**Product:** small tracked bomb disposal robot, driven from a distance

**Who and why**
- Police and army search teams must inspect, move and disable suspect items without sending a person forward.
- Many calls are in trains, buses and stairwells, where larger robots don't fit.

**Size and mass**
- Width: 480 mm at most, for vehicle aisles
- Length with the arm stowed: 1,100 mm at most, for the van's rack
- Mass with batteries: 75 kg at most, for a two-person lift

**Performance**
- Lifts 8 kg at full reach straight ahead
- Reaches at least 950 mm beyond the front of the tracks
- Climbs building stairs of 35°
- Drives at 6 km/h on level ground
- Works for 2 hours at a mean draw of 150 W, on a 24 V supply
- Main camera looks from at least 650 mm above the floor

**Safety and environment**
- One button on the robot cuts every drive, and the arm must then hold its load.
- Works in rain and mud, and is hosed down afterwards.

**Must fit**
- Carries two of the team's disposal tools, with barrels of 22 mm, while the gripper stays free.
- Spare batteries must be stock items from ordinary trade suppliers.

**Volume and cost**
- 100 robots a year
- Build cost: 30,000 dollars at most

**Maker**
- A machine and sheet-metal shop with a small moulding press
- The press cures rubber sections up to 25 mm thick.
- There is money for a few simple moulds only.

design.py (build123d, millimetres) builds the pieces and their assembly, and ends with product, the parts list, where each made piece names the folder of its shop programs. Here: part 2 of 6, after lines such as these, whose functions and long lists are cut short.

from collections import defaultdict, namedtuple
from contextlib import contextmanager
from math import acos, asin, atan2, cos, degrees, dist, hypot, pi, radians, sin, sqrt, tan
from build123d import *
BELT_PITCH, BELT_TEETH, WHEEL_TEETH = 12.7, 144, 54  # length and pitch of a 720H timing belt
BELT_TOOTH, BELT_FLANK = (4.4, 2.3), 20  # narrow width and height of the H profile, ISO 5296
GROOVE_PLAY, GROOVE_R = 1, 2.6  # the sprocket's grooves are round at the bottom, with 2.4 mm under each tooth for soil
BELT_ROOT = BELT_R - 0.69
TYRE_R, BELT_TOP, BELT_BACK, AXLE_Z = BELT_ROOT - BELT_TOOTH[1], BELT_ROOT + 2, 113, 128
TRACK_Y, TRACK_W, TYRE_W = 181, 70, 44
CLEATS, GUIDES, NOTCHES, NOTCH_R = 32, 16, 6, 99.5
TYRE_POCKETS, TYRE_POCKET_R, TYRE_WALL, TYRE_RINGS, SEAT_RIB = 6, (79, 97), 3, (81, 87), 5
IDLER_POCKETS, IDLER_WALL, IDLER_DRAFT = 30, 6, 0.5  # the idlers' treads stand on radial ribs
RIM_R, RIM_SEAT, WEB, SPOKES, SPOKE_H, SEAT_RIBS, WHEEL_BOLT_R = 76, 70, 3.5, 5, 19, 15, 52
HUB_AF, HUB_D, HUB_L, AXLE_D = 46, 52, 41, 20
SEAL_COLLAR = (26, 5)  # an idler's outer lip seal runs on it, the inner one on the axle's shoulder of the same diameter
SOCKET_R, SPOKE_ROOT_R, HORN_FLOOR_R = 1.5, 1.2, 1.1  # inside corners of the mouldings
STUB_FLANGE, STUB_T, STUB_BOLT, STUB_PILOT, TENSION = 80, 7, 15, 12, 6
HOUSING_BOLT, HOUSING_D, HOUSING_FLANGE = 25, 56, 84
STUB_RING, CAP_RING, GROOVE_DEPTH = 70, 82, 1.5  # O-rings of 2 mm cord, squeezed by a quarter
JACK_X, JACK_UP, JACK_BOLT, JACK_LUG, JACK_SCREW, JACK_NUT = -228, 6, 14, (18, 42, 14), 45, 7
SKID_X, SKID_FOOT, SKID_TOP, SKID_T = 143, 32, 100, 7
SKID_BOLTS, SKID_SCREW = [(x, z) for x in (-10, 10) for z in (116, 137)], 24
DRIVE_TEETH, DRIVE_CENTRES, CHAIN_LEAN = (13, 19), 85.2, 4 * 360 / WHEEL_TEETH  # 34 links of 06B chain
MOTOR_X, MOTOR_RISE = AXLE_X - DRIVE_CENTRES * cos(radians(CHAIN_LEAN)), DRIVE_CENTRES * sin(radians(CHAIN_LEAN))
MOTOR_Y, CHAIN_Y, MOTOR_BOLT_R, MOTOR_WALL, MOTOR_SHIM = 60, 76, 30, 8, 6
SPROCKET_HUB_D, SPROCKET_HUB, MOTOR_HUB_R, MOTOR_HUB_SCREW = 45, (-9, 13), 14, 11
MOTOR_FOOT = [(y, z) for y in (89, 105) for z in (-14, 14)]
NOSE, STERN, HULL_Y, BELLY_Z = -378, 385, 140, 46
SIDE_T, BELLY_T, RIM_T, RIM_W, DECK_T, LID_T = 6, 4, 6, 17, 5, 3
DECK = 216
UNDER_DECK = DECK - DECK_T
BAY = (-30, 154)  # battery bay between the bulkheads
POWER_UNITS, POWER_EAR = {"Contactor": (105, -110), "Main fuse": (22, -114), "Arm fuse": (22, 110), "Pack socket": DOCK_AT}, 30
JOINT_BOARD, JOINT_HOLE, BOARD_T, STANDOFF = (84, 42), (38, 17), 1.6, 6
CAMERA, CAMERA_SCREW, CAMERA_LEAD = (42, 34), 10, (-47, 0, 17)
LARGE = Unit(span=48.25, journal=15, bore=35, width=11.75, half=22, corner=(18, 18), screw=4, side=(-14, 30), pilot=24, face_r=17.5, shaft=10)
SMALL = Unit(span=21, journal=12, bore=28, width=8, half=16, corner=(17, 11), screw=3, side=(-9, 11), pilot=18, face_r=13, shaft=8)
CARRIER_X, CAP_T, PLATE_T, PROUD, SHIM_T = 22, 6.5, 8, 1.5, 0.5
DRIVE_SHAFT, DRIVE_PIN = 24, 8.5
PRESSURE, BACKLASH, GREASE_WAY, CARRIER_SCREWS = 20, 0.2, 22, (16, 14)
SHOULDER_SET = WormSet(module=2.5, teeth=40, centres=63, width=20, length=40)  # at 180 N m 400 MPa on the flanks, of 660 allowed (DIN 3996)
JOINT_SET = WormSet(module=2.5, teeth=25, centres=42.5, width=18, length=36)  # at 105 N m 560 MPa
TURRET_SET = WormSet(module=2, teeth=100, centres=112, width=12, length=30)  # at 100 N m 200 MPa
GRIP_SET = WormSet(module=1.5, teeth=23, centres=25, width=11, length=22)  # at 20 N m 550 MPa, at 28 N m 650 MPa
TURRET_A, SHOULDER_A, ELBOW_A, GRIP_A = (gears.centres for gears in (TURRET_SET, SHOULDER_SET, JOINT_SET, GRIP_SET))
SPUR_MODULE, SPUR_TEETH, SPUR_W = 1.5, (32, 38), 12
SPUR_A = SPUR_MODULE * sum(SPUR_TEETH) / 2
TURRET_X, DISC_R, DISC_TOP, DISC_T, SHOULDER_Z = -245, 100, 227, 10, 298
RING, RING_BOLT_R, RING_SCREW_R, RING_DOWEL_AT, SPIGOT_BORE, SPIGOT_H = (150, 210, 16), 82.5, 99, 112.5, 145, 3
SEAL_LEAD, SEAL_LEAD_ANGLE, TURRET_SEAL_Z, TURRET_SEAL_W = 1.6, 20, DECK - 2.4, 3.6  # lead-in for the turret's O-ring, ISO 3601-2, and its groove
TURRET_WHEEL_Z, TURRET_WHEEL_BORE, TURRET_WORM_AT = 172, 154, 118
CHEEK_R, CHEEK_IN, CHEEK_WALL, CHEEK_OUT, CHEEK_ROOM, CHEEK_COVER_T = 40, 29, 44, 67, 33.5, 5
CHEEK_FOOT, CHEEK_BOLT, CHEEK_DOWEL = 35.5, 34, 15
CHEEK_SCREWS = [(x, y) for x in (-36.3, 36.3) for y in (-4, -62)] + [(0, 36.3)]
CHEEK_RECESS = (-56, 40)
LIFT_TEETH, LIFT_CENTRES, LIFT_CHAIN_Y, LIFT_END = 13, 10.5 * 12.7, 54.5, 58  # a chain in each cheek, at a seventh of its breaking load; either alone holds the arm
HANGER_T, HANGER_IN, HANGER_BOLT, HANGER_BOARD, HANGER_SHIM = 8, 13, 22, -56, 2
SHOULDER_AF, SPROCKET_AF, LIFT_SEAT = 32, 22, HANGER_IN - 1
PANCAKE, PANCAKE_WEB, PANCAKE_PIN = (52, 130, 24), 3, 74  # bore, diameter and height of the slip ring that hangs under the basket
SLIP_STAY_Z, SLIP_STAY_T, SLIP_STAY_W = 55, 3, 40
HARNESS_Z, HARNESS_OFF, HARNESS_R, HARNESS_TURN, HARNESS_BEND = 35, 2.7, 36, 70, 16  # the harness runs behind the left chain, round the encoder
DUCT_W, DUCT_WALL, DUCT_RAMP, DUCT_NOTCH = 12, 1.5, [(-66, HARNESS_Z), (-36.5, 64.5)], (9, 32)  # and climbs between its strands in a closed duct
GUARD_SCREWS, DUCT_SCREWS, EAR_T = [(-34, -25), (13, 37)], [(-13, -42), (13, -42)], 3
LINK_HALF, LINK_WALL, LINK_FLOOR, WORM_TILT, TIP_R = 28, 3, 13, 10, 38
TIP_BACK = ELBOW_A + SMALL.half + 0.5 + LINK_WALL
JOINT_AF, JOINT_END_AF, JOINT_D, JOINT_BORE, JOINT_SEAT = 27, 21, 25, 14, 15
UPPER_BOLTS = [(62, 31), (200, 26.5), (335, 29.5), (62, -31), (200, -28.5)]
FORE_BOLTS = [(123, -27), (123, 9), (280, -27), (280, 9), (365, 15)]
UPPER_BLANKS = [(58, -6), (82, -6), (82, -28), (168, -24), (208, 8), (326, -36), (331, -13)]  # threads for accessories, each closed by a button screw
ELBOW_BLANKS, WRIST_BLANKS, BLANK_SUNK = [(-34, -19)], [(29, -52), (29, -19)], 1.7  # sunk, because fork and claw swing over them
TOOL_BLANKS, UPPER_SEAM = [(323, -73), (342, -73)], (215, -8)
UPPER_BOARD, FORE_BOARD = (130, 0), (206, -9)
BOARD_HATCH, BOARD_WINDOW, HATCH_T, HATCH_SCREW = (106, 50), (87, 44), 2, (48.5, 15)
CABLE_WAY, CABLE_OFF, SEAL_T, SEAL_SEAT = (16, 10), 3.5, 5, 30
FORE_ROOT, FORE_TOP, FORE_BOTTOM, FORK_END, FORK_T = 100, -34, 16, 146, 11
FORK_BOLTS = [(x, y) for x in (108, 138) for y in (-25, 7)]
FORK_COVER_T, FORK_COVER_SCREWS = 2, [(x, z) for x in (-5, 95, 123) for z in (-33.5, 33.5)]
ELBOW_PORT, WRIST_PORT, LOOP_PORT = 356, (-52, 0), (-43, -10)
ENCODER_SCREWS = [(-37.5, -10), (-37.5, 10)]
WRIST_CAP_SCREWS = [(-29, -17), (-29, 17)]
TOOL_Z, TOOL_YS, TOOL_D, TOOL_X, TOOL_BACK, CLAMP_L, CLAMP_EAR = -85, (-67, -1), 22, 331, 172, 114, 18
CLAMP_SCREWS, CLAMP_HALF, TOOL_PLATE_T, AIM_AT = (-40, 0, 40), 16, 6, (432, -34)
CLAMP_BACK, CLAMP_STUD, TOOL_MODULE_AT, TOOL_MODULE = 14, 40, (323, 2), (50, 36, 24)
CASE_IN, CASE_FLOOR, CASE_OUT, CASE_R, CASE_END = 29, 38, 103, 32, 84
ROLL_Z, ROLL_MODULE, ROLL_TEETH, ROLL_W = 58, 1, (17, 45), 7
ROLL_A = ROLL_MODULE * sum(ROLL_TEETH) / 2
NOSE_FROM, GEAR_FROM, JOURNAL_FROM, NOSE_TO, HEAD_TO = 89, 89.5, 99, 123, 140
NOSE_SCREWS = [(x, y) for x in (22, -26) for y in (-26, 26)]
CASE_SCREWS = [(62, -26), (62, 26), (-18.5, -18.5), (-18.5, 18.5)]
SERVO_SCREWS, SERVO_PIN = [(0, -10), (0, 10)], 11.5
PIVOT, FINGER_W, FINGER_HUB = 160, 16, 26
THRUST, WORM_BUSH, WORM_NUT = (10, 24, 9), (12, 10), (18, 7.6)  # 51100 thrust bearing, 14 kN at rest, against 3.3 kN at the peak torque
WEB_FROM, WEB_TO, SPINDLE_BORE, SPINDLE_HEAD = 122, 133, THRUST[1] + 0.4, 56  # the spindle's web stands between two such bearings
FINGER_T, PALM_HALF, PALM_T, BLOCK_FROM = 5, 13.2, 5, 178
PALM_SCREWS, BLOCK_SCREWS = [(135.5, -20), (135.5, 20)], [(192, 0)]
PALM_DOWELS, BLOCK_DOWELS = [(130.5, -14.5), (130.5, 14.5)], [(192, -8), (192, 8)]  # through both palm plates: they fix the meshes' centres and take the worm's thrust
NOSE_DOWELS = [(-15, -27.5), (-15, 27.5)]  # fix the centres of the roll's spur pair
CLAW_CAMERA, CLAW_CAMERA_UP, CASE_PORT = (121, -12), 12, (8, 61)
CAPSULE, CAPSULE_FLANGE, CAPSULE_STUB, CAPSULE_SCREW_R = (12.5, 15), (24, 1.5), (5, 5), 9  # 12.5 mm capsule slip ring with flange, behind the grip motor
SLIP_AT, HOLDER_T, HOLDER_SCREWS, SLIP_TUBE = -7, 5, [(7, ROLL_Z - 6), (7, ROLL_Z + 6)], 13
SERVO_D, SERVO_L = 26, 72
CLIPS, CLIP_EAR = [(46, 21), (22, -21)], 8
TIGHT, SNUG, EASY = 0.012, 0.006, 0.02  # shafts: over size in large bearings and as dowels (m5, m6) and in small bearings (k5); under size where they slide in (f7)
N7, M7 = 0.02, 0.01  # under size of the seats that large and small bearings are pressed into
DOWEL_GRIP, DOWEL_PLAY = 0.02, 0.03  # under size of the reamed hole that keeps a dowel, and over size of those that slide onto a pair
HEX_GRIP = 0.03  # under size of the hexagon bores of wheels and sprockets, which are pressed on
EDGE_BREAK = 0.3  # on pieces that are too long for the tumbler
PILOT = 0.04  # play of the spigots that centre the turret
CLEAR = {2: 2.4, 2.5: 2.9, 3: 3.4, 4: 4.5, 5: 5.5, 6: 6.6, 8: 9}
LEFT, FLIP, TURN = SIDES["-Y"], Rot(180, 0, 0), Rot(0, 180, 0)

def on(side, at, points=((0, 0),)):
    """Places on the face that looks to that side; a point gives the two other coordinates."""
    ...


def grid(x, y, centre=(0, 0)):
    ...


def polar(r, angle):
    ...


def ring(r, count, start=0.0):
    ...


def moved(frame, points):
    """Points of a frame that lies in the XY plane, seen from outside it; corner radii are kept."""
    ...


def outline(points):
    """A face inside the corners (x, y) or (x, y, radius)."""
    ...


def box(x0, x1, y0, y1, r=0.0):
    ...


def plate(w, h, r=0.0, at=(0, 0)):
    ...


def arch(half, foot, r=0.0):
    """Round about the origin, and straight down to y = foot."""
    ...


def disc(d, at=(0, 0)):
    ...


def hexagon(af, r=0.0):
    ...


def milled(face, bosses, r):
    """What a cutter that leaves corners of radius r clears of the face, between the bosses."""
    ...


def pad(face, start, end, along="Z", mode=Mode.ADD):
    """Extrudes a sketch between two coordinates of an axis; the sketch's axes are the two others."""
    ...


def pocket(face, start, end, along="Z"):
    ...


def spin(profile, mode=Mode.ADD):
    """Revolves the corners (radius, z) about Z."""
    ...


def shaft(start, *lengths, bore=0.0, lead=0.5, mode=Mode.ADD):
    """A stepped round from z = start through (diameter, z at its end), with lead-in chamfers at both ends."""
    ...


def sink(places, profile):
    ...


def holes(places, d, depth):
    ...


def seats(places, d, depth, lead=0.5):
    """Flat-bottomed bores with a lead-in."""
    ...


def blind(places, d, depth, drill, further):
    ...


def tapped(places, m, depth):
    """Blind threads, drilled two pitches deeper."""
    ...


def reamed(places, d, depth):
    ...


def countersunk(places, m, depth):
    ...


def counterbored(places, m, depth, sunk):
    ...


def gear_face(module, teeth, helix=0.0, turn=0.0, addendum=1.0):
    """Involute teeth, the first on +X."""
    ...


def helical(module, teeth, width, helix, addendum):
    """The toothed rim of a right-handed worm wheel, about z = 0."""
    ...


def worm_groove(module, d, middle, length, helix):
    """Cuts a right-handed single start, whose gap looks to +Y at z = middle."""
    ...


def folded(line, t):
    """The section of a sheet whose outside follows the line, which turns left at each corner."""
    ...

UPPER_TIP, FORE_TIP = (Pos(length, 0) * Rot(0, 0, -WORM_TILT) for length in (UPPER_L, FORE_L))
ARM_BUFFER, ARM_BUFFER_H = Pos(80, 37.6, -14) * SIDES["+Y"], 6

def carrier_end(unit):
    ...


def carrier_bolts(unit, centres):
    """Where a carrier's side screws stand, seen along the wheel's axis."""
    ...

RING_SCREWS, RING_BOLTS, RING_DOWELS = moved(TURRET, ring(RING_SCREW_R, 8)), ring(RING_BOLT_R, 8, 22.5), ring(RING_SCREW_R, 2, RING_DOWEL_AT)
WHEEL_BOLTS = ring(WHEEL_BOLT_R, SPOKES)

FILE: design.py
def seat_rib():  # keys a tyre to its rim
    section = lambda root, tip, half: outline([(root, -half), (tip, -half, half - 0.1), (tip, half, half - 0.1), (root, half)])
    with BuildPart() as rib:
        loft([section(RIM_SEAT - 1, RIM_R - 1.4, SEAT_RIB / 2 - 0.2), Pos(0, 0, 19) * section(RIM_R - 4, RIM_R - 1, SEAT_RIB / 2)], ruled=True)
    return rib.part


def make_wheel_half():
    half, hub, rib = TYRE_W / 2, HUB_L / 2, seat_rib()
    with BuildPart() as spoke:
        pad(outline([(-1.6, 1), (1.6, 1), (1.1, SPOKE_H), (-1.1, SPOKE_H)]), 27, RIM_R, "X")
        spin([(0, 0), (RIM_SEAT - 1, 0), (RIM_R - 1, half), (0, half)], Mode.INTERSECT)
    with BuildPart() as socket:
        loft([hexagon(HUB_AF + 0.5, 2 * SOCKET_R), Pos(0, 0, hub) * hexagon(HUB_AF + 0.1, 2 * SOCKET_R)], ruled=True)
        fillet(socket.edges().group_by(Axis.Z)[-1], SOCKET_R)
    with BuildPart() as wheel:
        spin([(17.3, 0), (RIM_SEAT, 0), (RIM_R, half), (RIM_R - WEB, half), (RIM_SEAT - 2.5, WEB, 1.5), (28.4, WEB, 1.5), (28, hub + 3, 1.5), (17, hub + 3)])
        with PolarLocations(0, SPOKES, 180 / SPOKES):
            add(spoke.part)
        fillet(wheel.edges(Select.NEW).filter_by_position(Axis.Z, 0, SPOKE_H - 1), SPOKE_ROOT_R)
        with PolarLocations(0, SEAT_RIBS):
            add(rib)
        add(socket.part, mode=Mode.SUBTRACT)
        sink(on("+Z", WEB, WHEEL_BOLTS), [(3.4, 0), (3.3, -WEB), (0, -WEB)])
    return wheel.part


def idler_pocket():  # cores the tyre out from the side that faces the hull
    mouth = Pos(0, 0, -TYRE_W / 2) * tyre_pocket(IDLER_POCKETS, IDLER_WALL, 3)
    with BuildPart() as core:
        extrude(mouth, amount=TYRE_W - IDLER_WALL, dir=(0, 0, 1), taper=IDLER_DRAFT)
        fillet(core.edges().group_by(Axis.Z)[-1], 2)
    return core.part


def make_idler_tyre():
    """Unfoamed urethane of 95 Shore A: it carries the robot, and at the front holds the belt's tension."""
    half, rib, hollow = TYRE_W / 2, seat_rib(), idler_pocket()
    wall = [(RIM_R, half)] + [(r + dr, half - dz) for r in TYRE_RINGS for dr, dz in ((-1.5, 0), (-0.6, 1), (0.6, 1), (1.5, 0))] + [(TYRE_R - 0.3, half, 14)]
    with BuildPart() as tyre:
        spin([(RIM_SEAT, 0), *wall, (TYRE_R, 0), *[(p[0], -p[1], *p[2:]) for p in wall[::-1]]])
        with PolarLocations(0, SEAT_RIBS):
            add([rib, FLIP * rib], mode=Mode.SUBTRACT)
        with PolarLocations(0, IDLER_POCKETS, 180 / IDLER_POCKETS):
            add(hollow, mode=Mode.SUBTRACT)
    return tyre.part


def tyre_groove():
    slope, half = tan(radians(BELT_FLANK)), (BELT_TOOTH[0] + GROOVE_PLAY) / 2
    return outline([(TYRE_R - half / slope, 0, GROOVE_R), (TYRE_R + 6, half + 6 * slope), (TYRE_R + 6, -half - 6 * slope)])


def tyre_keyway():
    return box(RIM_SEAT - 6, RIM_R - 0.7, -GROOVE_R, GROOVE_R, GROOVE_R)


def tyre_pocket(count, rib, r):  # in the side that faces the hull
    inner, outer = TYRE_POCKET_R
    apex = rib / 2 / sin(pi / count)
    sector = ((disc(2 * outer) - disc(2 * inner)) & Pos(apex, 0) * outline([(0, 0), polar(2 * outer, -180 / count), polar(2 * outer, 180 / count)])).face()
    return milled(sector, [], r)


def drive_tyre_blank():
    half = TYRE_W / 2
    with BuildPart() as blank:
        spin([(RIM_SEAT, 0), (RIM_R, half), (BELT_ROOT, half, 3), (BELT_ROOT, -half, 3), (RIM_R, -half)])
    return blank.part


def make_drive_tyre():
    """The track's sprocket: turned and milled, so that it keeps the belt's pitch over the 27 teeth in mesh."""
    half, hollow = TYRE_W / 2, tyre_pocket(TYRE_POCKETS, TYRE_WALL, 6.5)
    notch = outline([(NOTCH_R, -10, GROOVE_R), (BELT_ROOT + 1, -12), (BELT_ROOT + 1, 12), (NOTCH_R, 10, GROOVE_R)])
    with BuildPart() as tyre:
        add(drive_tyre_blank())
        for slot, count in ((tyre_groove(), WHEEL_TEETH), (tyre_keyway(), SEAT_RIBS)):
            pocket(Sketch([at * slot for at in PolarLocations(0, count)]), -half, half)
        for at in PolarLocations(0, NOTCHES, -CHAIN_LEAN):  # they let mud out of the mesh
            pocket(at * notch, 8, half)
            pocket(at * Rot(0, 0, 180 / NOTCHES) * notch, -half, -8)
        for at in PolarLocations(0, TYRE_POCKETS):
            pocket(at * hollow, -half, half - 1 - TYRE_WALL)
        for r in TYRE_RINGS:
            pocket(disc(2 * r + 3.2) - disc(2 * r - 3.2), half - 1, half)
    return tyre.part


def hub(bore):
    with BuildPart() as sleeve:
        shaft(-HUB_L / 2, (HUB_D, HUB_L / 2), lead=4)  # its chamfers clear the round corners of the wheel halves
        seats(on("+Z", HUB_L / 2) + on("-Z", -HUB_L / 2), bore, HUB_L / 2)
        pad(hexagon(HUB_AF), -HUB_L / 2, HUB_L / 2, mode=Mode.INTERSECT)
    return sleeve.part


def make_idler_hub():  # takes two 6004 bearings
    with BuildPart() as idler:
        add(hub(38))
        seats(on("+Z", HUB_L / 2) + on("-Z", -HUB_L / 2), 42 - N7, 12)
    return idler.part


def make_drive_hub():  # DIN 6885 keyway for a 6 x 6 key
    with BuildPart() as keyed:
        add(hub(AXLE_D))
        pocket(box(0, 12.8, -3, 3), -HUB_L / 2, HUB_L / 2)
    return keyed.part


def sleeve(bore, d, length):
    with BuildPart() as spacer:
        shaft(0, (d, length), bore=bore, lead=0.3)
    return spacer.part


def make_axle_spacer():  # between the inner rings of every axle
    return sleeve(AXLE_D + 0.2, 25, 17)


HUB_FROM = TRACK_Y - HULL_Y - HUB_L / 2
AXLE_END, AXLE_INNER = HUB_FROM + HUB_L - 0.3, CHAIN_Y - HULL_Y + SPROCKET_HUB[0]
KEYS = [(HUB_FROM + HUB_L / 2, 32), (AXLE_INNER + 11.8, 20)]


def face_groove(bore):
    return disc(bore + 5) - disc(bore - 0.4)


def make_stub_axle():  # z = 0 on the hull's side
    with BuildPart() as axle:
        shaft(-5, (STUB_PILOT, 0), (STUB_FLANGE, STUB_T), (SEAL_COLLAR[0], HUB_FROM), (AXLE_D - EASY, AXLE_END))
        pocket(face_groove(STUB_RING), 0, GROOVE_DEPTH)
        holes(on("+Z", STUB_T, grid(STUB_BOLT, STUB_BOLT)), CLEAR[6], STUB_T)
        tapped(on("+Z", AXLE_END), 8, 16)
    return axle.part


def make_seal_collar():  # under an idler's end bolt
    return sleeve(8.4, *SEAL_COLLAR)


def make_nut_plate():  # inside the hull, so that a stub axle is set from outside
    with BuildPart() as nuts:
        pad(plate(44, 44, 7), 0, SIDE_T)
        holes(on("+Z", SIDE_T, grid(STUB_BOLT, STUB_BOLT)), 6, SIDE_T)
    return nuts.part


def make_drive_axle():
    with BuildPart() as axle:
        shaft(AXLE_INNER + 0.3, (AXLE_D + TIGHT, -2), (25, HUB_FROM), (AXLE_D - EASY, AXLE_END))
        for z, length in KEYS:
            pocket(plate(6, length, 3, (0, z)), 6.5, AXLE_D, "X")
        tapped(on("+Z", AXLE_END) + on("-Z", AXLE_INNER + 0.3), 8, 16)
    return axle.part


def make_axle_housing():  # takes two 6204 bearings
    with BuildPart() as housing:
        shaft(-50, (HOUSING_D, -17), (HOUSING_FLANGE, -SIDE_T), (HOUSING_D, -0.3), bore=40)
        seats(on("+Z", -0.3), 47 - N7, 46.7)
        holes(on("+Z", -SIDE_T, grid(HOUSING_BOLT, HOUSING_BOLT)), 6, 11)
    return housing.part


def make_seal_cap():  # takes a 25 x 37 x 7 lip seal
    with BuildPart() as cap:
        shaft(-1.6, (46.9, 0), (CAP_RING + 10, 9), bore=33)
        pocket(face_groove(CAP_RING), 0, GROOVE_DEPTH)
        seats(on("+Z", 9), 37, 7)
        holes(on("+Z", 9, grid(HOUSING_BOLT, HOUSING_BOLT)), CLEAR[6], 9)
    return cap.part


def make_jack_lug():  # holds a lock nut captive against the hull, so that the jack screw needs a hexagon key only
    length, width, height = JACK_LUG
    with BuildPart() as lug:
        pad(plate(length, width, 3), 0, height)
        pocket(plate(JACK_NUT + 0.2, 15, 1.6), 0, JACK_UP + HEAD_D[6] / 2 + 0.1)
        holes(on("+Z", height, grid(0, JACK_BOLT)), 6, height)
        holes(on("+X", length / 2, [(0, JACK_UP)]), 6.2, length)
    return lug.part


def make_skid():
    with BuildPart() as skid:
        pad(outline([(-62, SKID_FOOT, 6), (62, SKID_FOOT, 6), (62, SKID_FOOT + 12, 6), (34, SKID_TOP - 8, 10), (34, SKID_TOP), (-34, SKID_TOP), (-34, SKID_TOP - 8, 10), (-62, SKID_FOOT + 12, 6)]), -19, 19)
        blind(on("+Y", SKID_TOP, grid(SKID_SCREW, 0)), 4.9, 1, 3.8, 22)
    return skid.part


def make_skid_bracket():
    """z = 0 on the hull's side: a wall plate, a shelf over the skid, and a rib between them."""
    edge, top = TRACK_Y - HULL_Y + 19, SKID_TOP + SKID_T
    with BuildPart() as bracket:
        pad(box(SKID_TOP, top, 0, edge), -33, 33, "X")
        pad(outline([(SKID_TOP, 0), (145, 0), (145, SKID_T), (top, SKID_T, 4.5), (top, edge), (SKID_TOP, edge)]), -17, 17, "X")
        pad(outline([(top, 0), (145, 0), (145, SKID_T), (top + 14, SKID_T, 10.5), (top, edge)]), -2, 2, "X")
        holes(on("-Z", 0, SKID_BOLTS), CLEAR[4], SKID_T)
        holes(on("-Y", SKID_TOP, grid(SKID_SCREW, 0, (0, TRACK_Y - HULL_Y))), 5.2, SKID_T)
    return bracket.part


MOTOR_BOLTS, FOOT_BOLTS = ring(MOTOR_BOLT_R, 4, 45), [(z, y - MOTOR_Y) for y, z in MOTOR_FOOT]


def make_motor_shim():  # thinner ones tension the chain, and take up 3% of wear
    with BuildPart() as shim:
        pad(box(-35, 35, 0, 54, 2), 0, MOTOR_SHIM)
        holes(on("+Z", MOTOR_SHIM, FOOT_BOLTS), CLEAR[6], MOTOR_SHIM)
    return shim.part


def make_motor_bracket():  # z = 0 at the motor's face
    foot = BAY[1] + MOTOR_WALL + MOTOR_SHIM - MOTOR_X
    with BuildPart() as bracket:
        pad(outline([(foot, -35), (35, -35, 20), (35, 35, 20), (foot, 35)]), 0, 8)
        pad(box(foot, foot + 8.5, -35, 35), 0, 52)
        seats(on("-Z", 0), 45, 8)
        counterbored(on("+Z", 8, MOTOR_BOLTS), 5, 8, 5)
        holes(on("-X", foot, FOOT_BOLTS), 6, 8.5)
    return bracket.part


# ======================================================================== worm units
def carrier_window(unit):
    return plate(24, 2 * unit.span + (6 if unit is LARGE else 4), 3.5)


def carrier(unit):
    end = carrier_end(unit)
    with BuildPart() as block:
        pad(plate(2 * CARRIER_X, 2 * unit.half), -end, end)
        seats(on("+Z", end) + on("-Z", -end), unit.bore, end)
        pocket(carrier_window(unit), 6, unit.half, "Y")
        tapped(on("+Z", end, grid(*unit.corner)) + on("-Z", -end, grid(*unit.corner)), unit.screw, 9)
        for side, at in (("+X", CARRIER_X), ("-X", -CARRIER_X)):
            holes(on(side, at, grid(0, unit.side[1], (unit.side[0], 0))), 5, CARRIER_X)
            holes(on(side, at), 6 - DOWEL_GRIP * (unit is LARGE), CARRIER_X)
        if unit is LARGE:
            holes(on("-Y", -unit.half, [(0, GREASE_WAY)]), 9, 8)
            tapped(on("-Y", -unit.half, grid(*CARRIER_SCREWS)), 4, 7)  # the shoulder's carries the slip ring, the turret's that ring's stay
    return block.part


def make_large_carrier():
    return carrier(LARGE)


def make_small_carrier():
    return carrier(SMALL)


def worm_cap(unit):
    with BuildPart() as cap:
        pad(plate(2 * CARRIER_X, 2 * unit.half, 2), 0, CAP_T)
        seats(on("-Z", 0), unit.bore + 0.1, PROUD + SHIM_T, 0.3)
        if unit is SMALL:
            chamfer(cap.edges().group_by(Axis.Z)[-1], 1.5)
            countersunk(on("+Z", CAP_T, grid(*unit.corner)), unit.screw, CAP_T)
        else:
            holes(on("+Z", CAP_T, grid(*unit.corner)), CLEAR[unit.screw], CAP_T)
    return cap.part


def make_large_worm_cap():
    return worm_cap(LARGE)


def make_small_worm_cap():
    return worm_cap(SMALL)


def motor_plate(unit):
    with BuildPart() as flange:
        pad(plate(2 * CARRIER_X, 2 * unit.half, 1), -PLATE_T, 0)
        seats(on("+Z", 0), unit.bore + 0.1, PROUD, 0.3)
        holes(on("+Z", 0), unit.pilot, PLATE_T)
        counterbored(on("+Z", 0, ring(unit.face_r, 4, 45 * (unit is SMALL))), unit.screw, PLATE_T, PROUD + unit.screw + 0.2)
        holes(on("+Z", 0, grid(*unit.corner)), CLEAR[unit.screw], PLATE_T)
    return flange.part


def make_large_motor_plate():
    return motor_plate(LARGE)


def make_small_motor_plate():
    return motor_plate(SMALL)


def make_gear_plate():
    """Carries the shoulder motor beside its worm."""
    with BuildPart() as flange:
        pad(outline([(-CARRIER_X, -22, 1), (SPUR_A + 22, -22, 14), (SPUR_A + 22, 22, 14), (-CARRIER_X, 22, 1)]), -PLATE_T, 0)
        seats(on("+Z", 0), LARGE.bore + 0.1, PROUD, 0.3)
        holes(on("+Z", 0, [(0, 0), (SPUR_A, 0)]), LARGE.pilot, PLATE_T)
        holes(on("+Z", 0, grid(*LARGE.corner)), CLEAR[4], PLATE_T)
        holes(on("+Z", 0, moved(Pos(SPUR_A, 0), ring(LARGE.face_r, 4))), CLEAR[4], PLATE_T)
    return flange.part


WORM_SLOT, PINION_SLOT, SLOT_R = (3.1, 4), 15.5, 0.6


def worm_barrel(module, d, middle, length):
    """Its ends are coned, so that the thread runs out blunt."""
    tip, cone = d / 2 + module, 2.5 * module
    spin([(r, middle + s * z) for s in (-1, 1) for r, z in [(0, length / 2), (tip - cone, length / 2), (tip, length / 2 - cone)][::-s]])


def worm(unit, module, d, helix, length):
    end, root, journal = unit.span + unit.width, d - 2.5 * module, unit.journal + (TIGHT if unit is LARGE else SNUG)
    with BuildPart() as screw:
        shaft(-end, (journal, -unit.span), (root - 1, unit.span), (journal, end))
        worm_barrel(module, d, 0, length)
        reamed(on("-Z", -end), unit.shaft, 18.5)
        pocket(plate(20, WORM_SLOT[0]), -end, WORM_SLOT[1] - end)  # takes the motor's drive pin
        worm_groove(module, d, 0, length, helix)
    return screw.part


def worm_of(gears):
    """Normal module, pitch diameter and lead angle of a set's worm."""
    d = 2 * gears.centres - gears.module * gears.teeth
    lead = atan2(gears.module, d)
    return gears.module * cos(lead), d, degrees(lead)


def make_large_worm():
    return worm(LARGE, *worm_of(TURRET_SET), TURRET_SET.length)


def make_shoulder_worm():
    return worm(LARGE, *worm_of(SHOULDER_SET), SHOULDER_SET.length)


def make_small_worm():
    return worm(SMALL, *worm_of(JOINT_SET), JOINT_SET.length)


def throated_rim(gears):  # the flanks' hollow round the worm is not drawn
    module, d, helix = worm_of(gears)
    with BuildPart() as rim:
        helical(module, gears.teeth, gears.width, helix, 1.3)
        Torus(gears.centres, d / 2 - module, mode=Mode.SUBTRACT)
    return rim.part


def make_turret_wheel():
    half = TURRET_SET.width / 2
    with BuildPart() as wheel:
        add(throated_rim(TURRET_SET))
        holes(on("-Z", -half), 182, 8)
        seats(on("+Z", half), TURRET_WHEEL_BORE, TURRET_SET.width)
        holes(on("+Z", half, RING_BOLTS), CLEAR[6], 4)
    return wheel.part


def throated_wheel(gears, af, hub_d, hub_half):
    with BuildPart() as wheel:
        add(throated_rim(gears))
        shaft(-hub_half, (hub_d, hub_half))
        pocket(hexagon(af - HEX_GRIP), -hub_half, hub_half)
    return wheel.part


def make_shoulder_wheel():
    with BuildPart() as wheel:
        add(throated_wheel(SHOULDER_SET, SHOULDER_AF, 46, LIFT_SEAT - 0.3))
        holes(on("+Z", SHOULDER_SET.width / 2, ring(32, 8)), 15, SHOULDER_SET.width)
    return wheel.part


def make_joint_wheel():
    return throated_wheel(JOINT_SET, JOINT_AF, 34, JOINT_SEAT - 0.3)


def make_shoulder_pinion():
    with BuildPart() as pinion:
        pad(gear_face(SPUR_MODULE, SPUR_TEETH[0]), 0, SPUR_W)
        seats(on("+Z", SPUR_W), LARGE.shaft, SPUR_W)
        pocket(plate(PINION_SLOT, WORM_SLOT[0], SLOT_R), 0, SPUR_W)
    return pinion.part


SPUR_OFF = 5  # the spur pair clears the screw heads on the gear plate


def make_shoulder_gear():
    """Its stub plugs into the worm as a motor's shaft does."""
    with BuildPart() as gear:
        pad(gear_face(SPUR_MODULE, SPUR_TEETH[1]), -SPUR_OFF - SPUR_W, -SPUR_OFF)
        shaft(-SPUR_OFF - 1, (15, PLATE_T - PROUD), (LARGE.shaft + TIGHT, DRIVE_SHAFT))
        holes(on("+X", 6, [(0, DRIVE_PIN)]), 3 - DOWEL_GRIP / 2, 12)
    return gear.part


# ======================================================================== turret and shoulder
CHEEK_BOLTS, CHEEK_DOWELS = grid(CHEEK_BOLT, CHEEK_FOOT), grid(CHEEK_DOWEL, CHEEK_FOOT)
HANGER_BOLTS = grid(HANGER_BOLT, CARRIER_X + HANGER_T / 2)
DISC_UNDER = DISC_TOP - DISC_T
CHAIN_WINDOWS = [plate(2 * CHEEK_ROOM + 1.5, 21, 3.2, (0, s * LIFT_CHAIN_Y)) for s in (-1, 1)]
CHAIN_WINDOWS[0] += box(-DUCT_NOTCH[0], DUCT_NOTCH[0], -LIFT_CHAIN_Y, -DUCT_NOTCH[1], 3.2)  # the harness's way
WHEEL_ROOM, WHEEL_ROOM_DEPTH = plate(60, 26, 6.5), 3


def make_turret_disc():
    with BuildPart() as turret:
        spin([(0, DISC_TOP), (DISC_R - 2, DISC_TOP), (DISC_R, DISC_TOP - 2), (DISC_R, DISC_UNDER), (90.2, DISC_UNDER), (90.2, UNDER_DECK + 0.5), (89.7, UNDER_DECK), (0, UNDER_DECK)])
        shaft(UNDER_DECK - SPIGOT_H, (RING[0] - PILOT, DECK))  # centres it in the slewing ring
        pocket(disc(SPIGOT_BORE), UNDER_DECK - SPIGOT_H, DISC_UNDER)
        pocket(WHEEL_ROOM, DISC_UNDER, DISC_UNDER + WHEEL_ROOM_DEPTH)  # clears the shoulder's wheel
        pocket(disc(190) - disc(176), TURRET_SEAL_Z - TURRET_SEAL_W / 2, TURRET_SEAL_Z + TURRET_SEAL_W / 2)  # O-ring 175 x 3
        for window in CHAIN_WINDOWS:
            pocket(window, DISC_UNDER, DISC_TOP)
        holes(on("+Z", DISC_TOP, CHEEK_BOLTS), CLEAR[5], DISC_T)
        holes(on("+Z", DISC_TOP, CHEEK_DOWELS), 5 - DOWEL_GRIP, DISC_T)
        countersunk(on("+Z", DISC_TOP, HANGER_BOLTS), 4, DISC_T)
        tapped(on("-Z", UNDER_DECK, RING_BOLTS), 6, 10)
    return turret.part

def make_turret_spacer():  # its spigots centre the wheel on the slewing ring
    foot, top = TURRET_WHEEL_Z + TURRET_SET.width / 2, UNDER_DECK - RING[2]
    with BuildPart() as spacer:
        shaft(foot - SPIGOT_H, (TURRET_WHEEL_BORE - PILOT, foot), (176, top), (RING[0] - PILOT, top + SPIGOT_H), bore=SPIGOT_BORE, lead=0.4)
        holes(on("+Z", top, RING_BOLTS), CLEAR[6], top - foot)
    return spacer.part


def make_unit_spacer():  # between the deck and the turret's worm carrier
    height = UNDER_DECK - TURRET_WHEEL_Z - CARRIER_X
    with BuildPart() as spacer:
        pad(box(-40, 40, -8, 6 - LARGE.side[0], 4), 0, height)
        holes(on("+Z", height, [(0, -LARGE.side[0])]), 6, height)
        holes(on("+Z", height, grid(LARGE.side[1], 0)), CLEAR[5], height)
    return spacer.part


STAY_R = TURRET_A + LARGE.half + SLIP_STAY_T
SLIP_STAY = [(PANCAKE_PIN - 8, SLIP_STAY_Z), (STAY_R, SLIP_STAY_Z), (STAY_R, TURRET_WHEEL_Z + CARRIER_X)]
SLIP_STAY_SCREWS = grid(*CARRIER_SCREWS[::-1], (0, TURRET_WHEEL_Z))


def make_slip_stay():  # keeps the slip ring's stator from turning; it hangs from the deck's worm carrier, so that nothing mates as the deck is lowered
    with BuildPart() as stay:
        pad(folded(SLIP_STAY, SLIP_STAY_T), -SLIP_STAY_W / 2, SLIP_STAY_W / 2, "Y")
        holes(on("-Z", SLIP_STAY_Z, [(PANCAKE_PIN, 0)]), 9, SLIP_STAY_T)
        holes(on("+X", STAY_R, SLIP_STAY_SCREWS), CLEAR[4], SLIP_STAY_T)
    return stay.part


def make_hanger_shim():  # thicker ones tension the lift chains; it slides in sideways under the eased screws
    with BuildPart() as shim:
        pad(box(-30, 30, -HANGER_T / 2 - 6, HANGER_T / 2, 1), 0, HANGER_SHIM)
        for x, _ in grid(HANGER_BOLT, 0):
            pocket(box(x - CLEAR[4] / 2, x + CLEAR[4] / 2, -CLEAR[4] / 2, HANGER_T, 2), 0, HANGER_SHIM)
    return shim.part


SHOULDER_ENCODER_SCREWS = grid(22, 0, (0, -28))


def make_hanger():  # takes a 6006 bearing
    top, foot, outer = DISC_UNDER - HANGER_SHIM - SHOULDER_Z + LIFT_CENTRES, -SHOULDER_A - LARGE.half, CARRIER_X + HANGER_T
    with BuildPart() as hanger:
        pad(outline([(-44, foot, 4), (44, foot, 4), (44, 12, 10), (30, top, 2), (-30, top, 2), (-44, 12, 10)]), CARRIER_X, outer)
        pad(disc(66), HANGER_IN, CARRIER_X)
        seats(on("-Z", HANGER_IN), 55 - N7, 13)
        holes(on("+Z", outer), 49, HANGER_T)
        countersunk(on("+Z", outer, carrier_bolts(LARGE, SHOULDER_A)), 5, HANGER_T)
        holes(on("+Z", outer, [(0, -SHOULDER_A)]), 6, HANGER_T)
        holes(on("+Z", outer, grid(*JOINT_HOLE, (0, HANGER_BOARD)) + SHOULDER_ENCODER_SCREWS + GUARD_SCREWS), 3, HANGER_T)
        tapped(on("+Y", top, grid(HANGER_BOLT, 0, (0, outer - HANGER_T / 2))), 4, 12)
    return hanger.part


def guard_line(out):
    """The corners of a line beside the harness's way over the hanger."""
    r, slope = HARNESS_R + out, tan(radians(HARNESS_TURN / 2))
    top = DISC_UNDER - 0.5 - SHOULDER_Z + LIFT_CENTRES
    return [(-r, -2), (-r, r * slope, r), (-out, r * slope + HARNESS_R / tan(radians(HARNESS_TURN)), HARNESS_BEND - out), (-out, top)]


def make_harness_guard():  # a channel over the harness, and a wall between the lift chain and the board's leads
    face, roof, half = CARRIER_X + HANGER_T, HARNESS_Z + 3, DUCT_W / 2
    fence = (disc(2 * HARNESS_R + 2) - disc(2 * HARNESS_R - 2)) & outline([(0, 0), polar(80, 180), polar(80, 240)])
    with BuildPart() as guard:
        pad(outline(guard_line(half + DUCT_WALL) + guard_line(-half - DUCT_WALL)[::-1]), face, roof + 2)
        for wall in (fence, box(-HARNESS_R - 1, 1 - HARNESS_R, 0, 16)):
            pad(wall, roof, 61)
        pad(fence & box(-40, -28.5, -30, -17), face, roof)
        pad(box(-39, -28.5, -30, -17, 2), face, face + EAR_T)
        pad(box(-4, 18, 32, 42, 2), face, face + EAR_T)
        pocket(outline(guard_line(half) + guard_line(-half)[::-1]), face, roof)
        holes(on("+Z", face + EAR_T, GUARD_SCREWS), CLEAR[3], EAR_T)
    return guard.part


def make_harness_duct():  # in the left cheek, whose cover shuts it; it ends just below the shoulder shaft's bore
    (foot, low), (knee, high) = DUCT_RAMP
    half, floor, top, end = DUCT_W / 2, DUCT_NOTCH[1] + 0.4, CHEEK_OUT + 2, -13
    body = [(foot, floor), (-53, floor), (-53, CHEEK_WALL), (-38, CHEEK_WALL), (-38, 55), (-33, high - 3 - DUCT_WALL), (end, high - 3 - DUCT_WALL), (end, top), (foot + 3, top), (foot, top - 4)]
    with BuildPart() as duct:
        pad(outline(body), -half - DUCT_WALL, half + DUCT_WALL, "X")
        pad(plate(34, 8, 2, (0, DUCT_SCREWS[0][1])), CHEEK_WALL, CHEEK_WALL + EAR_T)
        pocket(outline([(foot, floor), (foot + 3.5, floor), (foot + 3.5, low - 1), (knee + 1.5, high - 3, 12), (end, high - 3), (end, top), (foot, top)]), -half, half, "X")
        holes(on("+Z", CHEEK_WALL + EAR_T, DUCT_SCREWS), CLEAR[3], EAR_T)
    return duct.part


CHEEK_H = SHOULDER_Z - DISC_TOP


def make_cheek():
    with BuildPart() as cheek:
        pad(arch(CHEEK_R, -CHEEK_H), CHEEK_IN, CHEEK_OUT)
        pocket(arch(CHEEK_ROOM, -CHEEK_H), CHEEK_WALL, CHEEK_OUT)
        pocket(box(-DUCT_NOTCH[0], DUCT_NOTCH[0], -CHEEK_H - 5, -51, 4.5), DUCT_NOTCH[1], CHEEK_WALL)  # for the harness's duct
        tapped(on("+Z", CHEEK_WALL, DUCT_SCREWS), 3, 6)
        seats(on("-Z", CHEEK_IN), 55 - N7, 13)  # a 6006 ball bearing, which does not push the cheeks apart
        holes(on("+Z", CHEEK_WALL), 49, 3)
        spin([(31, CHEEK_IN), (35.6, CHEEK_IN), (35.6, CHEEK_IN + 1.6), (31, CHEEK_IN + 1.6)], Mode.SUBTRACT)  # O-ring 63 x 3
        pocket(plate(44, 9, 4.5, (CHEEK_RECESS[0] + 17.5, CHEEK_RECESS[1])), -CHEEK_R, 2 - CHEEK_R, "X")
        tapped(on("-X", 2 - CHEEK_R, [(CHEEK_RECESS[0] + 10, CHEEK_RECESS[1])]), 4, 9)
        tapped(on("+Z", CHEEK_OUT, CHEEK_SCREWS), 3, 8)
        tapped(on("-Y", -CHEEK_H, grid(CHEEK_BOLT, 0, (0, CHEEK_FOOT))), 5, 12)
        reamed(on("-Y", -CHEEK_H, grid(CHEEK_DOWEL, 0, (0, CHEEK_FOOT))), 5 + DOWEL_PLAY, 9)
    return cheek.part


def make_cheek_cover():
    with BuildPart() as cover:
        pad(arch(CHEEK_R, -CHEEK_H), 0, CHEEK_COVER_T)
        chamfer(cover.edges().group_by(Axis.Z)[-1], 3)
        pocket(arch(32, 6 - CHEEK_H, 7), 0, 2.5)
        counterbored(on("+Z", CHEEK_COVER_T, CHEEK_SCREWS), 3, CHEEK_COVER_T, 2.2)
    return cover.part


def lift_hexagons(seat):
    pocket(disc(40) - hexagon(SHOULDER_AF), -seat, seat)
    for s in (-1, 1):
        pocket(disc(40) - hexagon(SPROCKET_AF), s * CHEEK_WALL, s * LIFT_END)


def make_shoulder_shaft():  # hollow for the harness
    with BuildPart() as axle:
        shaft(-LIFT_END, (25, -CHEEK_WALL), (30 + TIGHT, -LINK_HALF), (36, LINK_HALF), (30 + TIGHT, CHEEK_WALL), (25, LIFT_END), bore=16)
        lift_hexagons(LINK_HALF)
        holes(on("+X", SHOULDER_AF / 2), 14, SHOULDER_AF / 2)
    return axle.part


def make_lift_shaft():  # from the shoulder's worm wheel to the chains
    neck = HANGER_IN + 14
    with BuildPart() as axle:
        shaft(-LIFT_END, (25 - EASY, -neck), (30 + TIGHT, -LIFT_SEAT), (36, LIFT_SEAT), (30 + TIGHT, neck), (25 - EASY, LIFT_END))
        lift_hexagons(LIFT_SEAT)
        tapped(on("+Z", LIFT_END) + on("-Z", -LIFT_END), 8, 16)
    return axle.part


# ======================================================================== arm
def link_outline(tip, root, bottom, top, inset):
    """A link's side view: its root's corners, the wedge round the worm unit, the round tip, and the way back along the top."""
    kink = tip.position.X - (TIP_BACK - inset + (bottom + inset) * cos(radians(WORM_TILT))) / sin(radians(WORM_TILT))
    crown = (TIP_R + 1 - inset + (TIP_R - inset) * sin(radians(WORM_TILT))) / cos(radians(WORM_TILT))
    return outline([*root, (kink, bottom + inset, 60 + inset), *moved(tip, [(TIP_R - inset, inset - TIP_BACK, 6.5 - inset), (TIP_R - inset, crown, 36 - inset)]), *top])


def upper_outline(inset):
    r = CHEEK_R - inset
    return link_outline(UPPER_TIP, [(-r, r, r), (-r, -r, r), (30, -r, 60), (130, inset - 35.5, 60)], -35.5, [(180, 33 - inset, 60), (30, r, 60)], inset)


def fore_outline(inset):
    start = FORK_END if inset else FORE_ROOT
    root = [(start, FORE_BOTTOM - inset, 4.5), (start, FORE_TOP + inset, 4.5)]
    return link_outline(FORE_TIP, root, FORE_TOP, [(425, TIP_R - inset, 40), (340, FORE_BOTTOM - inset, 60)], inset)


def link_shell(shape, lands=(), ribs=()):
    """The half of a link that lies above its parting plane z = 0; its floor stays thicker at the lands, and the ribs carry a board."""
    upper = shape is upper_outline
    tip, bolts = (UPPER_TIP, UPPER_BOLTS) if upper else (FORE_TIP, FORE_BOLTS)
    bosses = [disc(15, at) for at in bolts] + [disc(50), box(UPPER_BOLTS[2][0], ELBOW_PORT + 17, SEAL_SEAT - 4, 50, 3)] * upper
    floor = LINK_HALF - LINK_WALL
    with BuildPart() as shell:
        pad(shape(0), 0, LINK_HALF)
        fillet(shell.edges().group_by(Axis.Z)[-1], 3)
        pocket(milled(shape(LINK_WALL), bosses, 4.5), 0, LINK_FLOOR)
        pocket(milled(shape(LINK_WALL), [*bosses, *ribs, tip * box(-42, 60, -80, 80)], 4.5), 0, floor - 5)
        pocket(milled(shape(LINK_WALL), [*bosses, *ribs, tip * box(-42, 60, -80, 80), *lands], 4.5), 0, floor)
        pocket(tip * box(-60, TIP_R - LINK_WALL, LINK_WALL - TIP_BACK, SMALL.half + 0.5 - ELBOW_A, 3.5), 0, CARRIER_X)  # worm unit
        seats(on("-Z", LINK_FLOOR, moved(tip, [(0, 0)])), 42 - N7, JOINT_SEAT + 9 - LINK_FLOOR)  # 6905 bearing
        seats(on("+Z", LINK_HALF, moved(tip, [(0, 0)])), 35, 4)  # 25 x 35 x 4 lip seal
        countersunk(on("+Z", LINK_HALF, moved(tip, carrier_bolts(SMALL, ELBOW_A))), 5, LINK_HALF - CARRIER_X)
        holes(on("+Z", LINK_HALF, moved(tip, [(0, -ELBOW_A)])), 6 - DOWEL_GRIP, LINK_HALF - CARRIER_X)
        if upper:
            pocket(hexagon(SHOULDER_AF + 0.05), 0, LINK_HALF)
            pocket(box(0, 30, -7, 7), 0, 9)  # cable ways
            pocket(plate(CABLE_WAY[0], 18, 0, (ELBOW_PORT, SEAL_SEAT)), 0, CABLE_WAY[1] / 2)
        else:
            pocket(plate(CABLE_WAY[1], CABLE_WAY[0], 0, (FORE_BOARD[1], 0)), FORE_ROOT, FORK_END + 1, "X")
            tapped(on("+Z", LINK_HALF, FORK_BOLTS), 6, 13)
    return shell.part


def left_shell(shape, tip, bolts, blanks, board):
    ribs = [plate(8, 36, 3.5, at) for at in grid(JOINT_HOLE[0], JOINT_HOLE[1] + 14, board)]
    with BuildPart() as shell:
        add(link_shell(shape, ribs=ribs))
        tapped(on("-Z", LINK_FLOOR, grid(*JOINT_HOLE, board)), 3, 7.5)  # the board's sockets face the other shell's hatch
        holes(on("+Z", LINK_HALF, bolts), CLEAR[5], LINK_HALF)
        seats(on("+Z", LINK_HALF, bolts), HEAD_D[5] + 1, 7, EDGE_BREAK)
        tapped(on("-Z", LINK_FLOOR, moved(tip, ENCODER_SCREWS)), 3, 7)
        holes(on("+Z", LINK_HALF, moved(tip, blanks)), 6.2, BLANK_SUNK)
        tapped(on("+Z", LINK_HALF, moved(tip, blanks)), 3, 8)
        if shape is upper_outline:
            tapped(on("+Z", LINK_HALF, UPPER_BLANKS), 3, 6.5)
            pocket(plate(2.2, 46, 1.1, UPPER_SEAM), LINK_HALF - 0.4, LINK_HALF)
    return shell.part


def right_shell(shape, bolts, board):
    length, width = BOARD_HATCH
    with BuildPart() as shell:
        add(link_shell(shape, [plate(length + 4, BOARD_WINDOW[1], 0, board)]))
        seats(on("+Z", LINK_HALF, bolts), 5, LINK_HALF, EDGE_BREAK)
        pocket(plate(length + 0.4, width + (0.4 if shape is upper_outline else 10), 3.2, board), LINK_HALF - HATCH_T, LINK_HALF)  # board hatch
        pocket(plate(*BOARD_WINDOW, 3.2, board), 0, LINK_HALF)
        holes(on("+Z", LINK_HALF - HATCH_T, grid(*HATCH_SCREW, board)), 3, 6)
        if shape is fore_outline:
            holes(on("+Z", LINK_HALF, moved(FORE_TIP, [WRIST_PORT])), 16, LINK_WALL)
            tapped(on("+Z", LINK_HALF, moved(FORE_TIP, WRIST_CAP_SCREWS)), 3, 8)
        mirror(about=Plane.XY, mode=Mode.REPLACE)
        if shape is upper_outline:
            holes([ARM_BUFFER * Pos(0, 0, 1)], 3, LINK_WALL + 2)
    return shell.part


def make_board_hatch():  # the board under it is plugged and unplugged in its place
    with BuildPart() as hatch:
        pad(plate(*BOARD_HATCH, 3), 0, HATCH_T)
        countersunk(on("-Z", 0, grid(*HATCH_SCREW)), 3, HATCH_T)
    return hatch.part


def make_cable_seal():  # slit to go over the harness's two cables; a link's shells squeeze it shut
    with BuildPart() as seal:
        pad(plate(CABLE_WAY[0] + 1.5, CABLE_WAY[1] + 1.5), 0, SEAL_T)
        holes(on("+Z", SEAL_T, grid(CABLE_OFF, 0)), 5, SEAL_T)
        for s in (-1, 1):
            pocket(box(s * CABLE_OFF, s * CABLE_WAY[0], -0.25, 0.25), 0, SEAL_T)
    return seal.part


def make_upper_arm_left():
    return left_shell(upper_outline, UPPER_TIP, UPPER_BOLTS, ELBOW_BLANKS, UPPER_BOARD)


def make_upper_arm_right():
    return right_shell(upper_outline, UPPER_BOLTS, UPPER_BOARD)


def make_forearm_left():
    return left_shell(fore_outline, FORE_TIP, FORE_BOLTS, WRIST_BLANKS, FORE_BOARD)


def make_forearm_right():
    return right_shell(fore_outline, FORE_BOLTS, FORE_BOARD)


FORK_SOCKET, ELBOW_END_D = 8, 23.6
ELBOW_END, WRIST_END = CHEEK_IN + FORK_SOCKET - 0.3, CASE_FLOOR + 6.5


def make_fork_left():
    outer = LINK_HALF + FORK_T
    with BuildPart() as fork:
        pad(outline([(FORK_END, FORE_TOP, 3), (FORK_END, FORE_BOTTOM, 3), (96, FORE_BOTTOM, 20), (8, 54, 14), (-44, 28, 14), (-38, -8, 14), (-16, FORE_TOP, 8)]), LINK_HALF, outer)
        chamfer(fork.edges().group_by(Axis.Z)[-1], 1)
        pocket(box(-60, FORE_ROOT, -60, 60), LINK_HALF, CHEEK_IN)
        pocket(hexagon(JOINT_END_AF + 0.05, 1.6), CHEEK_IN, CHEEK_IN + FORK_SOCKET)
        counterbored(on("+Z", outer, FORK_BOLTS), 6, FORK_T, 6)
        tapped(on("-Y", FORE_TOP, [(x, z) for x, z in FORK_COVER_SCREWS if z > 0]), 3, 7)
    return fork.part


def make_fork_right():
    with BuildPart() as fork:
        add(make_fork_left())
        mirror(about=Plane.XY, mode=Mode.REPLACE)
    return fork.part


def make_fork_cover():  # open at the elbow's end, where the upper arm swings through
    half = LINK_HALF + FORK_T
    with BuildPart() as cover:
        pad(box(-11, FORK_END, -half, half, 2), 0, FORK_COVER_T)
        pocket(box(-20, FORE_ROOT - 6, -CHEEK_IN, CHEEK_IN, 4), 0, FORK_COVER_T)
        holes(on("+Z", FORK_COVER_T, FORK_COVER_SCREWS), CLEAR[3], FORK_COVER_T)
    return cover.part


def make_elbow_shaft():
    end = ELBOW_END
    with BuildPart() as axle:
        shaft(-end, (ELBOW_END_D, -LINK_HALF - 0.7), (JOINT_D - EASY, -JOINT_SEAT), (30, JOINT_SEAT), (JOINT_D - EASY, LINK_HALF + 0.7), (ELBOW_END_D, end), bore=JOINT_BORE)
        pocket(disc(40) - hexagon(JOINT_AF), -JOINT_SEAT, JOINT_SEAT)
        for s in (-1, 1):
            pocket(disc(40) - hexagon(JOINT_END_AF), s * (LINK_HALF + 0.7), s * end)
    return axle.part


def make_wrist_shaft():  # ends in M20 x 1 for a KM4 lock nut
    with BuildPart() as axle:
        shaft(-CHEEK_IN, (JOINT_D - EASY, -JOINT_SEAT), (30, JOINT_SEAT), (JOINT_D - EASY, CHEEK_IN), (24, CASE_FLOOR - 1), (18.6, CASE_FLOOR + 1), (20, WRIST_END), bore=JOINT_BORE)
        pocket(disc(40) - hexagon(JOINT_AF), -JOINT_SEAT, JOINT_SEAT)
        pocket(disc(40) - hexagon(JOINT_END_AF), CHEEK_IN, CASE_FLOOR)
    return axle.part


def make_wrist_cap():  # leads the cables of claw and claw camera into the hollow shaft
    with BuildPart() as cap:
        pad(box(-68, 22, -22, 22, 22), -20, 0)
        chamfer(cap.edges().group_by(Axis.Z)[0], 1)
        pocket(milled(box(-65.5, 19.5, -19.5, 19.5, 19.5), [disc(10, at) for at in WRIST_CAP_SCREWS], 4.5), -18, 0)
        counterbored(on("-Z", -20, WRIST_CAP_SCREWS), 3, 20, 6)
        holes(on("-Y", -22, [LOOP_PORT]), 12, 6)
    return cap.part


TOOL_PLATE_Z = TOOL_Z + CLAMP_HALF
CLAMP_FRAMES = [Pos(TOOL_X, TOOL_YS[0], TOOL_Z), Pos(TOOL_X, TOOL_YS[1], TOOL_Z) * Rot(0, 0, 180)]
CLAMP_BOLTS = [p for frame in CLAMP_FRAMES for p in moved(frame, [(x, CLAMP_EAR) for x in CLAMP_SCREWS])]


def make_tool_plate():
    with BuildPart() as bracket:
        pad(outline([(270, -80, 5), (390, -80, 5), (390, -46, 5), (452, -46, 5), (452, -22, 5), (390, -22, 5), (390, 24, 5), (270, 24, 5)]), 0, TOOL_PLATE_T)
        countersunk(on("-Z", 0, FORE_BOLTS[2:]), 5, TOOL_PLATE_T)
        holes(on("-Z", 0, CLAMP_BOLTS + grid(POWER_EAR, 0, TOOL_MODULE_AT)), 4, TOOL_PLATE_T)
        holes(on("-Z", 0, TOOL_BLANKS), 3, TOOL_PLATE_T)
        holes(on("-Z", 0, grid(CAMERA_SCREW, 0, AIM_AT)), CLEAR[4], TOOL_PLATE_T)
    return bracket.part


def make_tool_spacer():
    return sleeve(CLEAR[5], 14, -LINK_HALF - TOOL_PLATE_Z - TOOL_PLATE_T)


def make_tool_clamp():
    with BuildPart() as clamp:
        pad(box(-CLAMP_L / 2, CLAMP_L / 2, -CLAMP_BACK, CLAMP_EAR + 6, 2), -CLAMP_HALF, CLAMP_HALF)
        seats(on("+X", CLAMP_L / 2), TOOL_D, CLAMP_L)
        pocket(box(-CLAMP_L / 2, CLAMP_L / 2, 0, CLAMP_EAR + 6), -1, 1)
        counterbored(on("-Z", -CLAMP_HALF, [(x, CLAMP_EAR) for x in CLAMP_SCREWS]), 4, 2 * CLAMP_HALF, 3)
        holes(on("-Y", -CLAMP_BACK, [(CLAMP_STUD, 0)]), 4, CLAMP_BACK)  # its screw keeps the tool's place while the clamp is drawn shut
    return clamp.part


# ======================================================================== claw
def case_outline(end):
    return outline([(-CASE_R, -CASE_R, CASE_R), (end, -CASE_R), (end, CASE_R), (-CASE_R, CASE_R, CASE_R)])


def make_claw_case():
    r = CASE_R - 3
    room = outline([(-r, -r, r), (56, -r, 8.5), (56, -20, 0.5), (CASE_END + 20, -20, 9), (CASE_END + 20, 20, 9), (56, 20, 0.5), (56, r, 8.5), (-r, r, r)])
    with BuildPart() as case:
        pad(case_outline(CASE_END), CASE_IN, CASE_OUT)
        pocket(milled(room, [disc(10, at) for at in CASE_SCREWS[2:]], 8.5), CASE_FLOOR, CASE_OUT)
        pocket(hexagon(JOINT_END_AF + 0.05), CASE_IN, CASE_FLOOR)
        tapped(on("+Z", CASE_OUT, CASE_SCREWS), 4, 10)
        tapped(on("+X", CASE_END, [(y, ROLL_Z - x) for x, y in NOSE_SCREWS]), 4, 10.2)
        holes(on("-Y", -CASE_R, HOLDER_SCREWS), CLEAR[3], 3)
        holes(on("+Y", CASE_R, [CASE_PORT]), 9, 3)  # the camera's lead comes through the wrist's shaft and leaves here
    return case.part


CAPSULE_SCREWS = ring(CAPSULE_SCREW_R, 3, 90)


def make_slip_holder():  # on the case's wall; carries the capsule on the roll axis
    wall, half, back = 3 - CASE_R, CAPSULE_FLANGE[0] / 2, SLIP_AT - HOLDER_T
    with BuildPart() as holder:
        pad(outline([(back, half + 1), (back, wall + 9), (0, wall), (13, wall), (13, wall + HOLDER_T), (SLIP_AT, wall + HOLDER_T, 9), (SLIP_AT, half + 1)]), ROLL_Z - half, ROLL_Z + half)
        holes(on("+X", SLIP_AT, [(0, ROLL_Z)]), CAPSULE[0] + 0.5, HOLDER_T)
        holes(on("+X", SLIP_AT, [(y, ROLL_Z - x) for x, y in CAPSULE_SCREWS]), 2, HOLDER_T)
        holes(on("-Y", wall, HOLDER_SCREWS), 3, HOLDER_T)
    return holder.part


SERVO_TAIL, TUBE_FROM = GEAR_FROM - SERVO_L, SLIP_AT + CAPSULE_FLANGE[1] + 1


def make_slip_driver():  # bonded to the grip motor's tail; the leads pass through it, and it turns the capsule's rotor by a soft tube
    return turned((CAPSULE_STUB[0], SERVO_TAIL - 5), (20, SERVO_TAIL), start=TUBE_FROM + SLIP_TUBE - 5, bore=3, lead=0.3)


CLAW_CAMERA_FRAME = Pos(*CLAW_CAMERA) * Rot(0, 0, CLAW_CAMERA_UP)


def make_claw_cover():
    with BuildPart() as cover:
        pad(outline([(-CASE_R, -CASE_R, CASE_R), (140, -CASE_R, 4), (140, 6, 4), (NOSE_TO, CASE_R, 4), (-CASE_R, CASE_R, CASE_R)]), 0, 4)
        countersunk(on("+Z", 4, CASE_SCREWS) + on("-Z", 0, moved(CLAW_CAMERA_FRAME, grid(CAMERA_SCREW, 0))), 4, 4)
        holes(on("+Z", 4, CLIPS), 3, 4)
    return cover.part


def nose_section():
    return box(ROLL_Z - CASE_OUT, ROLL_Z - CASE_IN, -CASE_R, CASE_R, 1)


def make_roll_plate():
    with BuildPart() as flange:
        pad(nose_section(), CASE_END, NOSE_FROM)
        holes(on("+Z", NOSE_FROM), 39, 5)
        holes(on("+Z", NOSE_FROM, [(-ROLL_A, 0)]), 11.2, 5)
        countersunk(on("+Z", NOSE_FROM, moved(Pos(-ROLL_A, 0), SERVO_SCREWS)), 3, 5)
        holes(on("+Z", NOSE_FROM, NOSE_SCREWS), CLEAR[4], 5)
        holes(on("+Z", NOSE_FROM, NOSE_DOWELS), 3 - DOWEL_GRIP / 2, 5)
    return flange.part


def make_roll_housing():
    length = NOSE_TO - NOSE_FROM
    with BuildPart() as housing:
        pad(nose_section(), NOSE_FROM, NOSE_TO)
        seats(on("+Z", NOSE_TO), 52, NOSE_TO - JOURNAL_FROM + 0.1)  # two 6808 bearings
        holes(on("+Z", NOSE_TO), 49, length)
        pocket(box(-ROLL_A - 11, 0, -11, 11, 11), NOSE_FROM, JOURNAL_FROM + 1)  # pinion
        pocket(box(-42, -30, -19, 19, 5.5), JOURNAL_FROM + 4, NOSE_TO)
        holes(on("+Z", NOSE_TO, NOSE_SCREWS), CLEAR[4], length)
        reamed(on("-Z", NOSE_FROM, NOSE_DOWELS), 3 + DOWEL_PLAY, 10)
    return housing.part


def make_roll_retainer():
    with BuildPart() as retainer:
        pad(nose_section(), 0, 2)
        holes(on("+Z", 2), 47, 2)
        holes(on("+Z", 2, NOSE_SCREWS), CLEAR[4], 2)
    return retainer.part


def make_roll_spacer():
    return sleeve(40.2, 43.5, NOSE_TO - JOURNAL_FROM - 14)


SPINDLE_SCREWS, SPINDLE_DOWELS = (ring(16.2, count, start) for count, start in ((4, 45), (2, 0)))


def make_roll_spindle():
    with BuildPart() as spindle:
        shaft(JOURNAL_FROM, (40 + TIGHT, NOSE_TO), (43, NOSE_TO + 3), (SPINDLE_HEAD, HEAD_TO), bore=WORM_BUSH[0])
        seats(on("-Z", JOURNAL_FROM), SPINDLE_BORE, WEB_FROM - JOURNAL_FROM)  # a thrust bearing on each side of the web
        seats(on("+Z", HEAD_TO), SPINDLE_BORE, HEAD_TO - WEB_TO, 0.3)
        for s in (-1, 1):
            pocket(box(s * PALM_HALF, s * 30, -30, 30), NOSE_TO + 2.5, HEAD_TO)
        holes(on("+X", PALM_HALF, [(y, u) for u, y in PALM_SCREWS]), 4, 2 * PALM_HALF)
        holes(on("+X", PALM_HALF, [(y, u) for u, y in PALM_DOWELS]), 4 - DOWEL_GRIP, 2 * PALM_HALF)
        tapped(on("-Z", JOURNAL_FROM, SPINDLE_SCREWS), 3, 8)
        blind(on("-Z", JOURNAL_FROM, SPINDLE_DOWELS), 3 + DOWEL_PLAY, 7.5, 2.9, 0.5)
    return spindle.part


GRIP_PILOT = 11.03


def make_roll_gear(bore=GRIP_PILOT):  # also the flange of the grip motor
    length = JOURNAL_FROM - GEAR_FROM
    with BuildPart() as gear:
        pad(gear_face(ROLL_MODULE, ROLL_TEETH[1]), GEAR_FROM, GEAR_FROM + ROLL_W)
        pad(disc(42), GEAR_FROM, JOURNAL_FROM)
        seats(on("-Z", GEAR_FROM), bore, length, 0.3 + (GRIP_PILOT - bore) / 2)
        countersunk(on("+Z", JOURNAL_FROM, SERVO_SCREWS), 3, length)
        holes(on("+Z", JOURNAL_FROM, SPINDLE_SCREWS), CLEAR[3], length)
        holes(on("+Z", JOURNAL_FROM, SPINDLE_DOWELS), 3 - DOWEL_GRIP / 2, length)
    return gear.part


PIN_SLOT = (10.4, 2.1)


def make_roll_pinion():
    with BuildPart() as pinion:
        pad(gear_face(ROLL_MODULE, ROLL_TEETH[0]), 0, ROLL_W + 1)
        seats(on("-Z", 0), 6, ROLL_W + 1, 0.3)
        pocket(plate(*PIN_SLOT, SLOT_R), 0, ROLL_W + 1)
    return pinion.part


def make_grip_worm():  # held between collar and nut; its nose slides in the 608, and the motor's shaft has play in it
    (module, d, helix), start, collar = worm_of(GRIP_SET), JOURNAL_FROM + 0.5, WEB_TO + THRUST[2]
    with BuildPart() as screw:
        shaft(start, (THRUST[0], WEB_FROM - THRUST[2] + 1), (THRUST[0] - EASY, collar), (18, collar + 3), (11, BLOCK_FROM - 0.5), (8 - EASY, BLOCK_FROM + 7))
        worm_barrel(module, d, PIVOT, GRIP_SET.length)
        reamed(on("-Z", start), 6.1, 7)
        pocket(plate(20, PIN_SLOT[1]), start, start + 3.5)
        worm_groove(module, d, PIVOT, GRIP_SET.length, helix)
    return screw.part
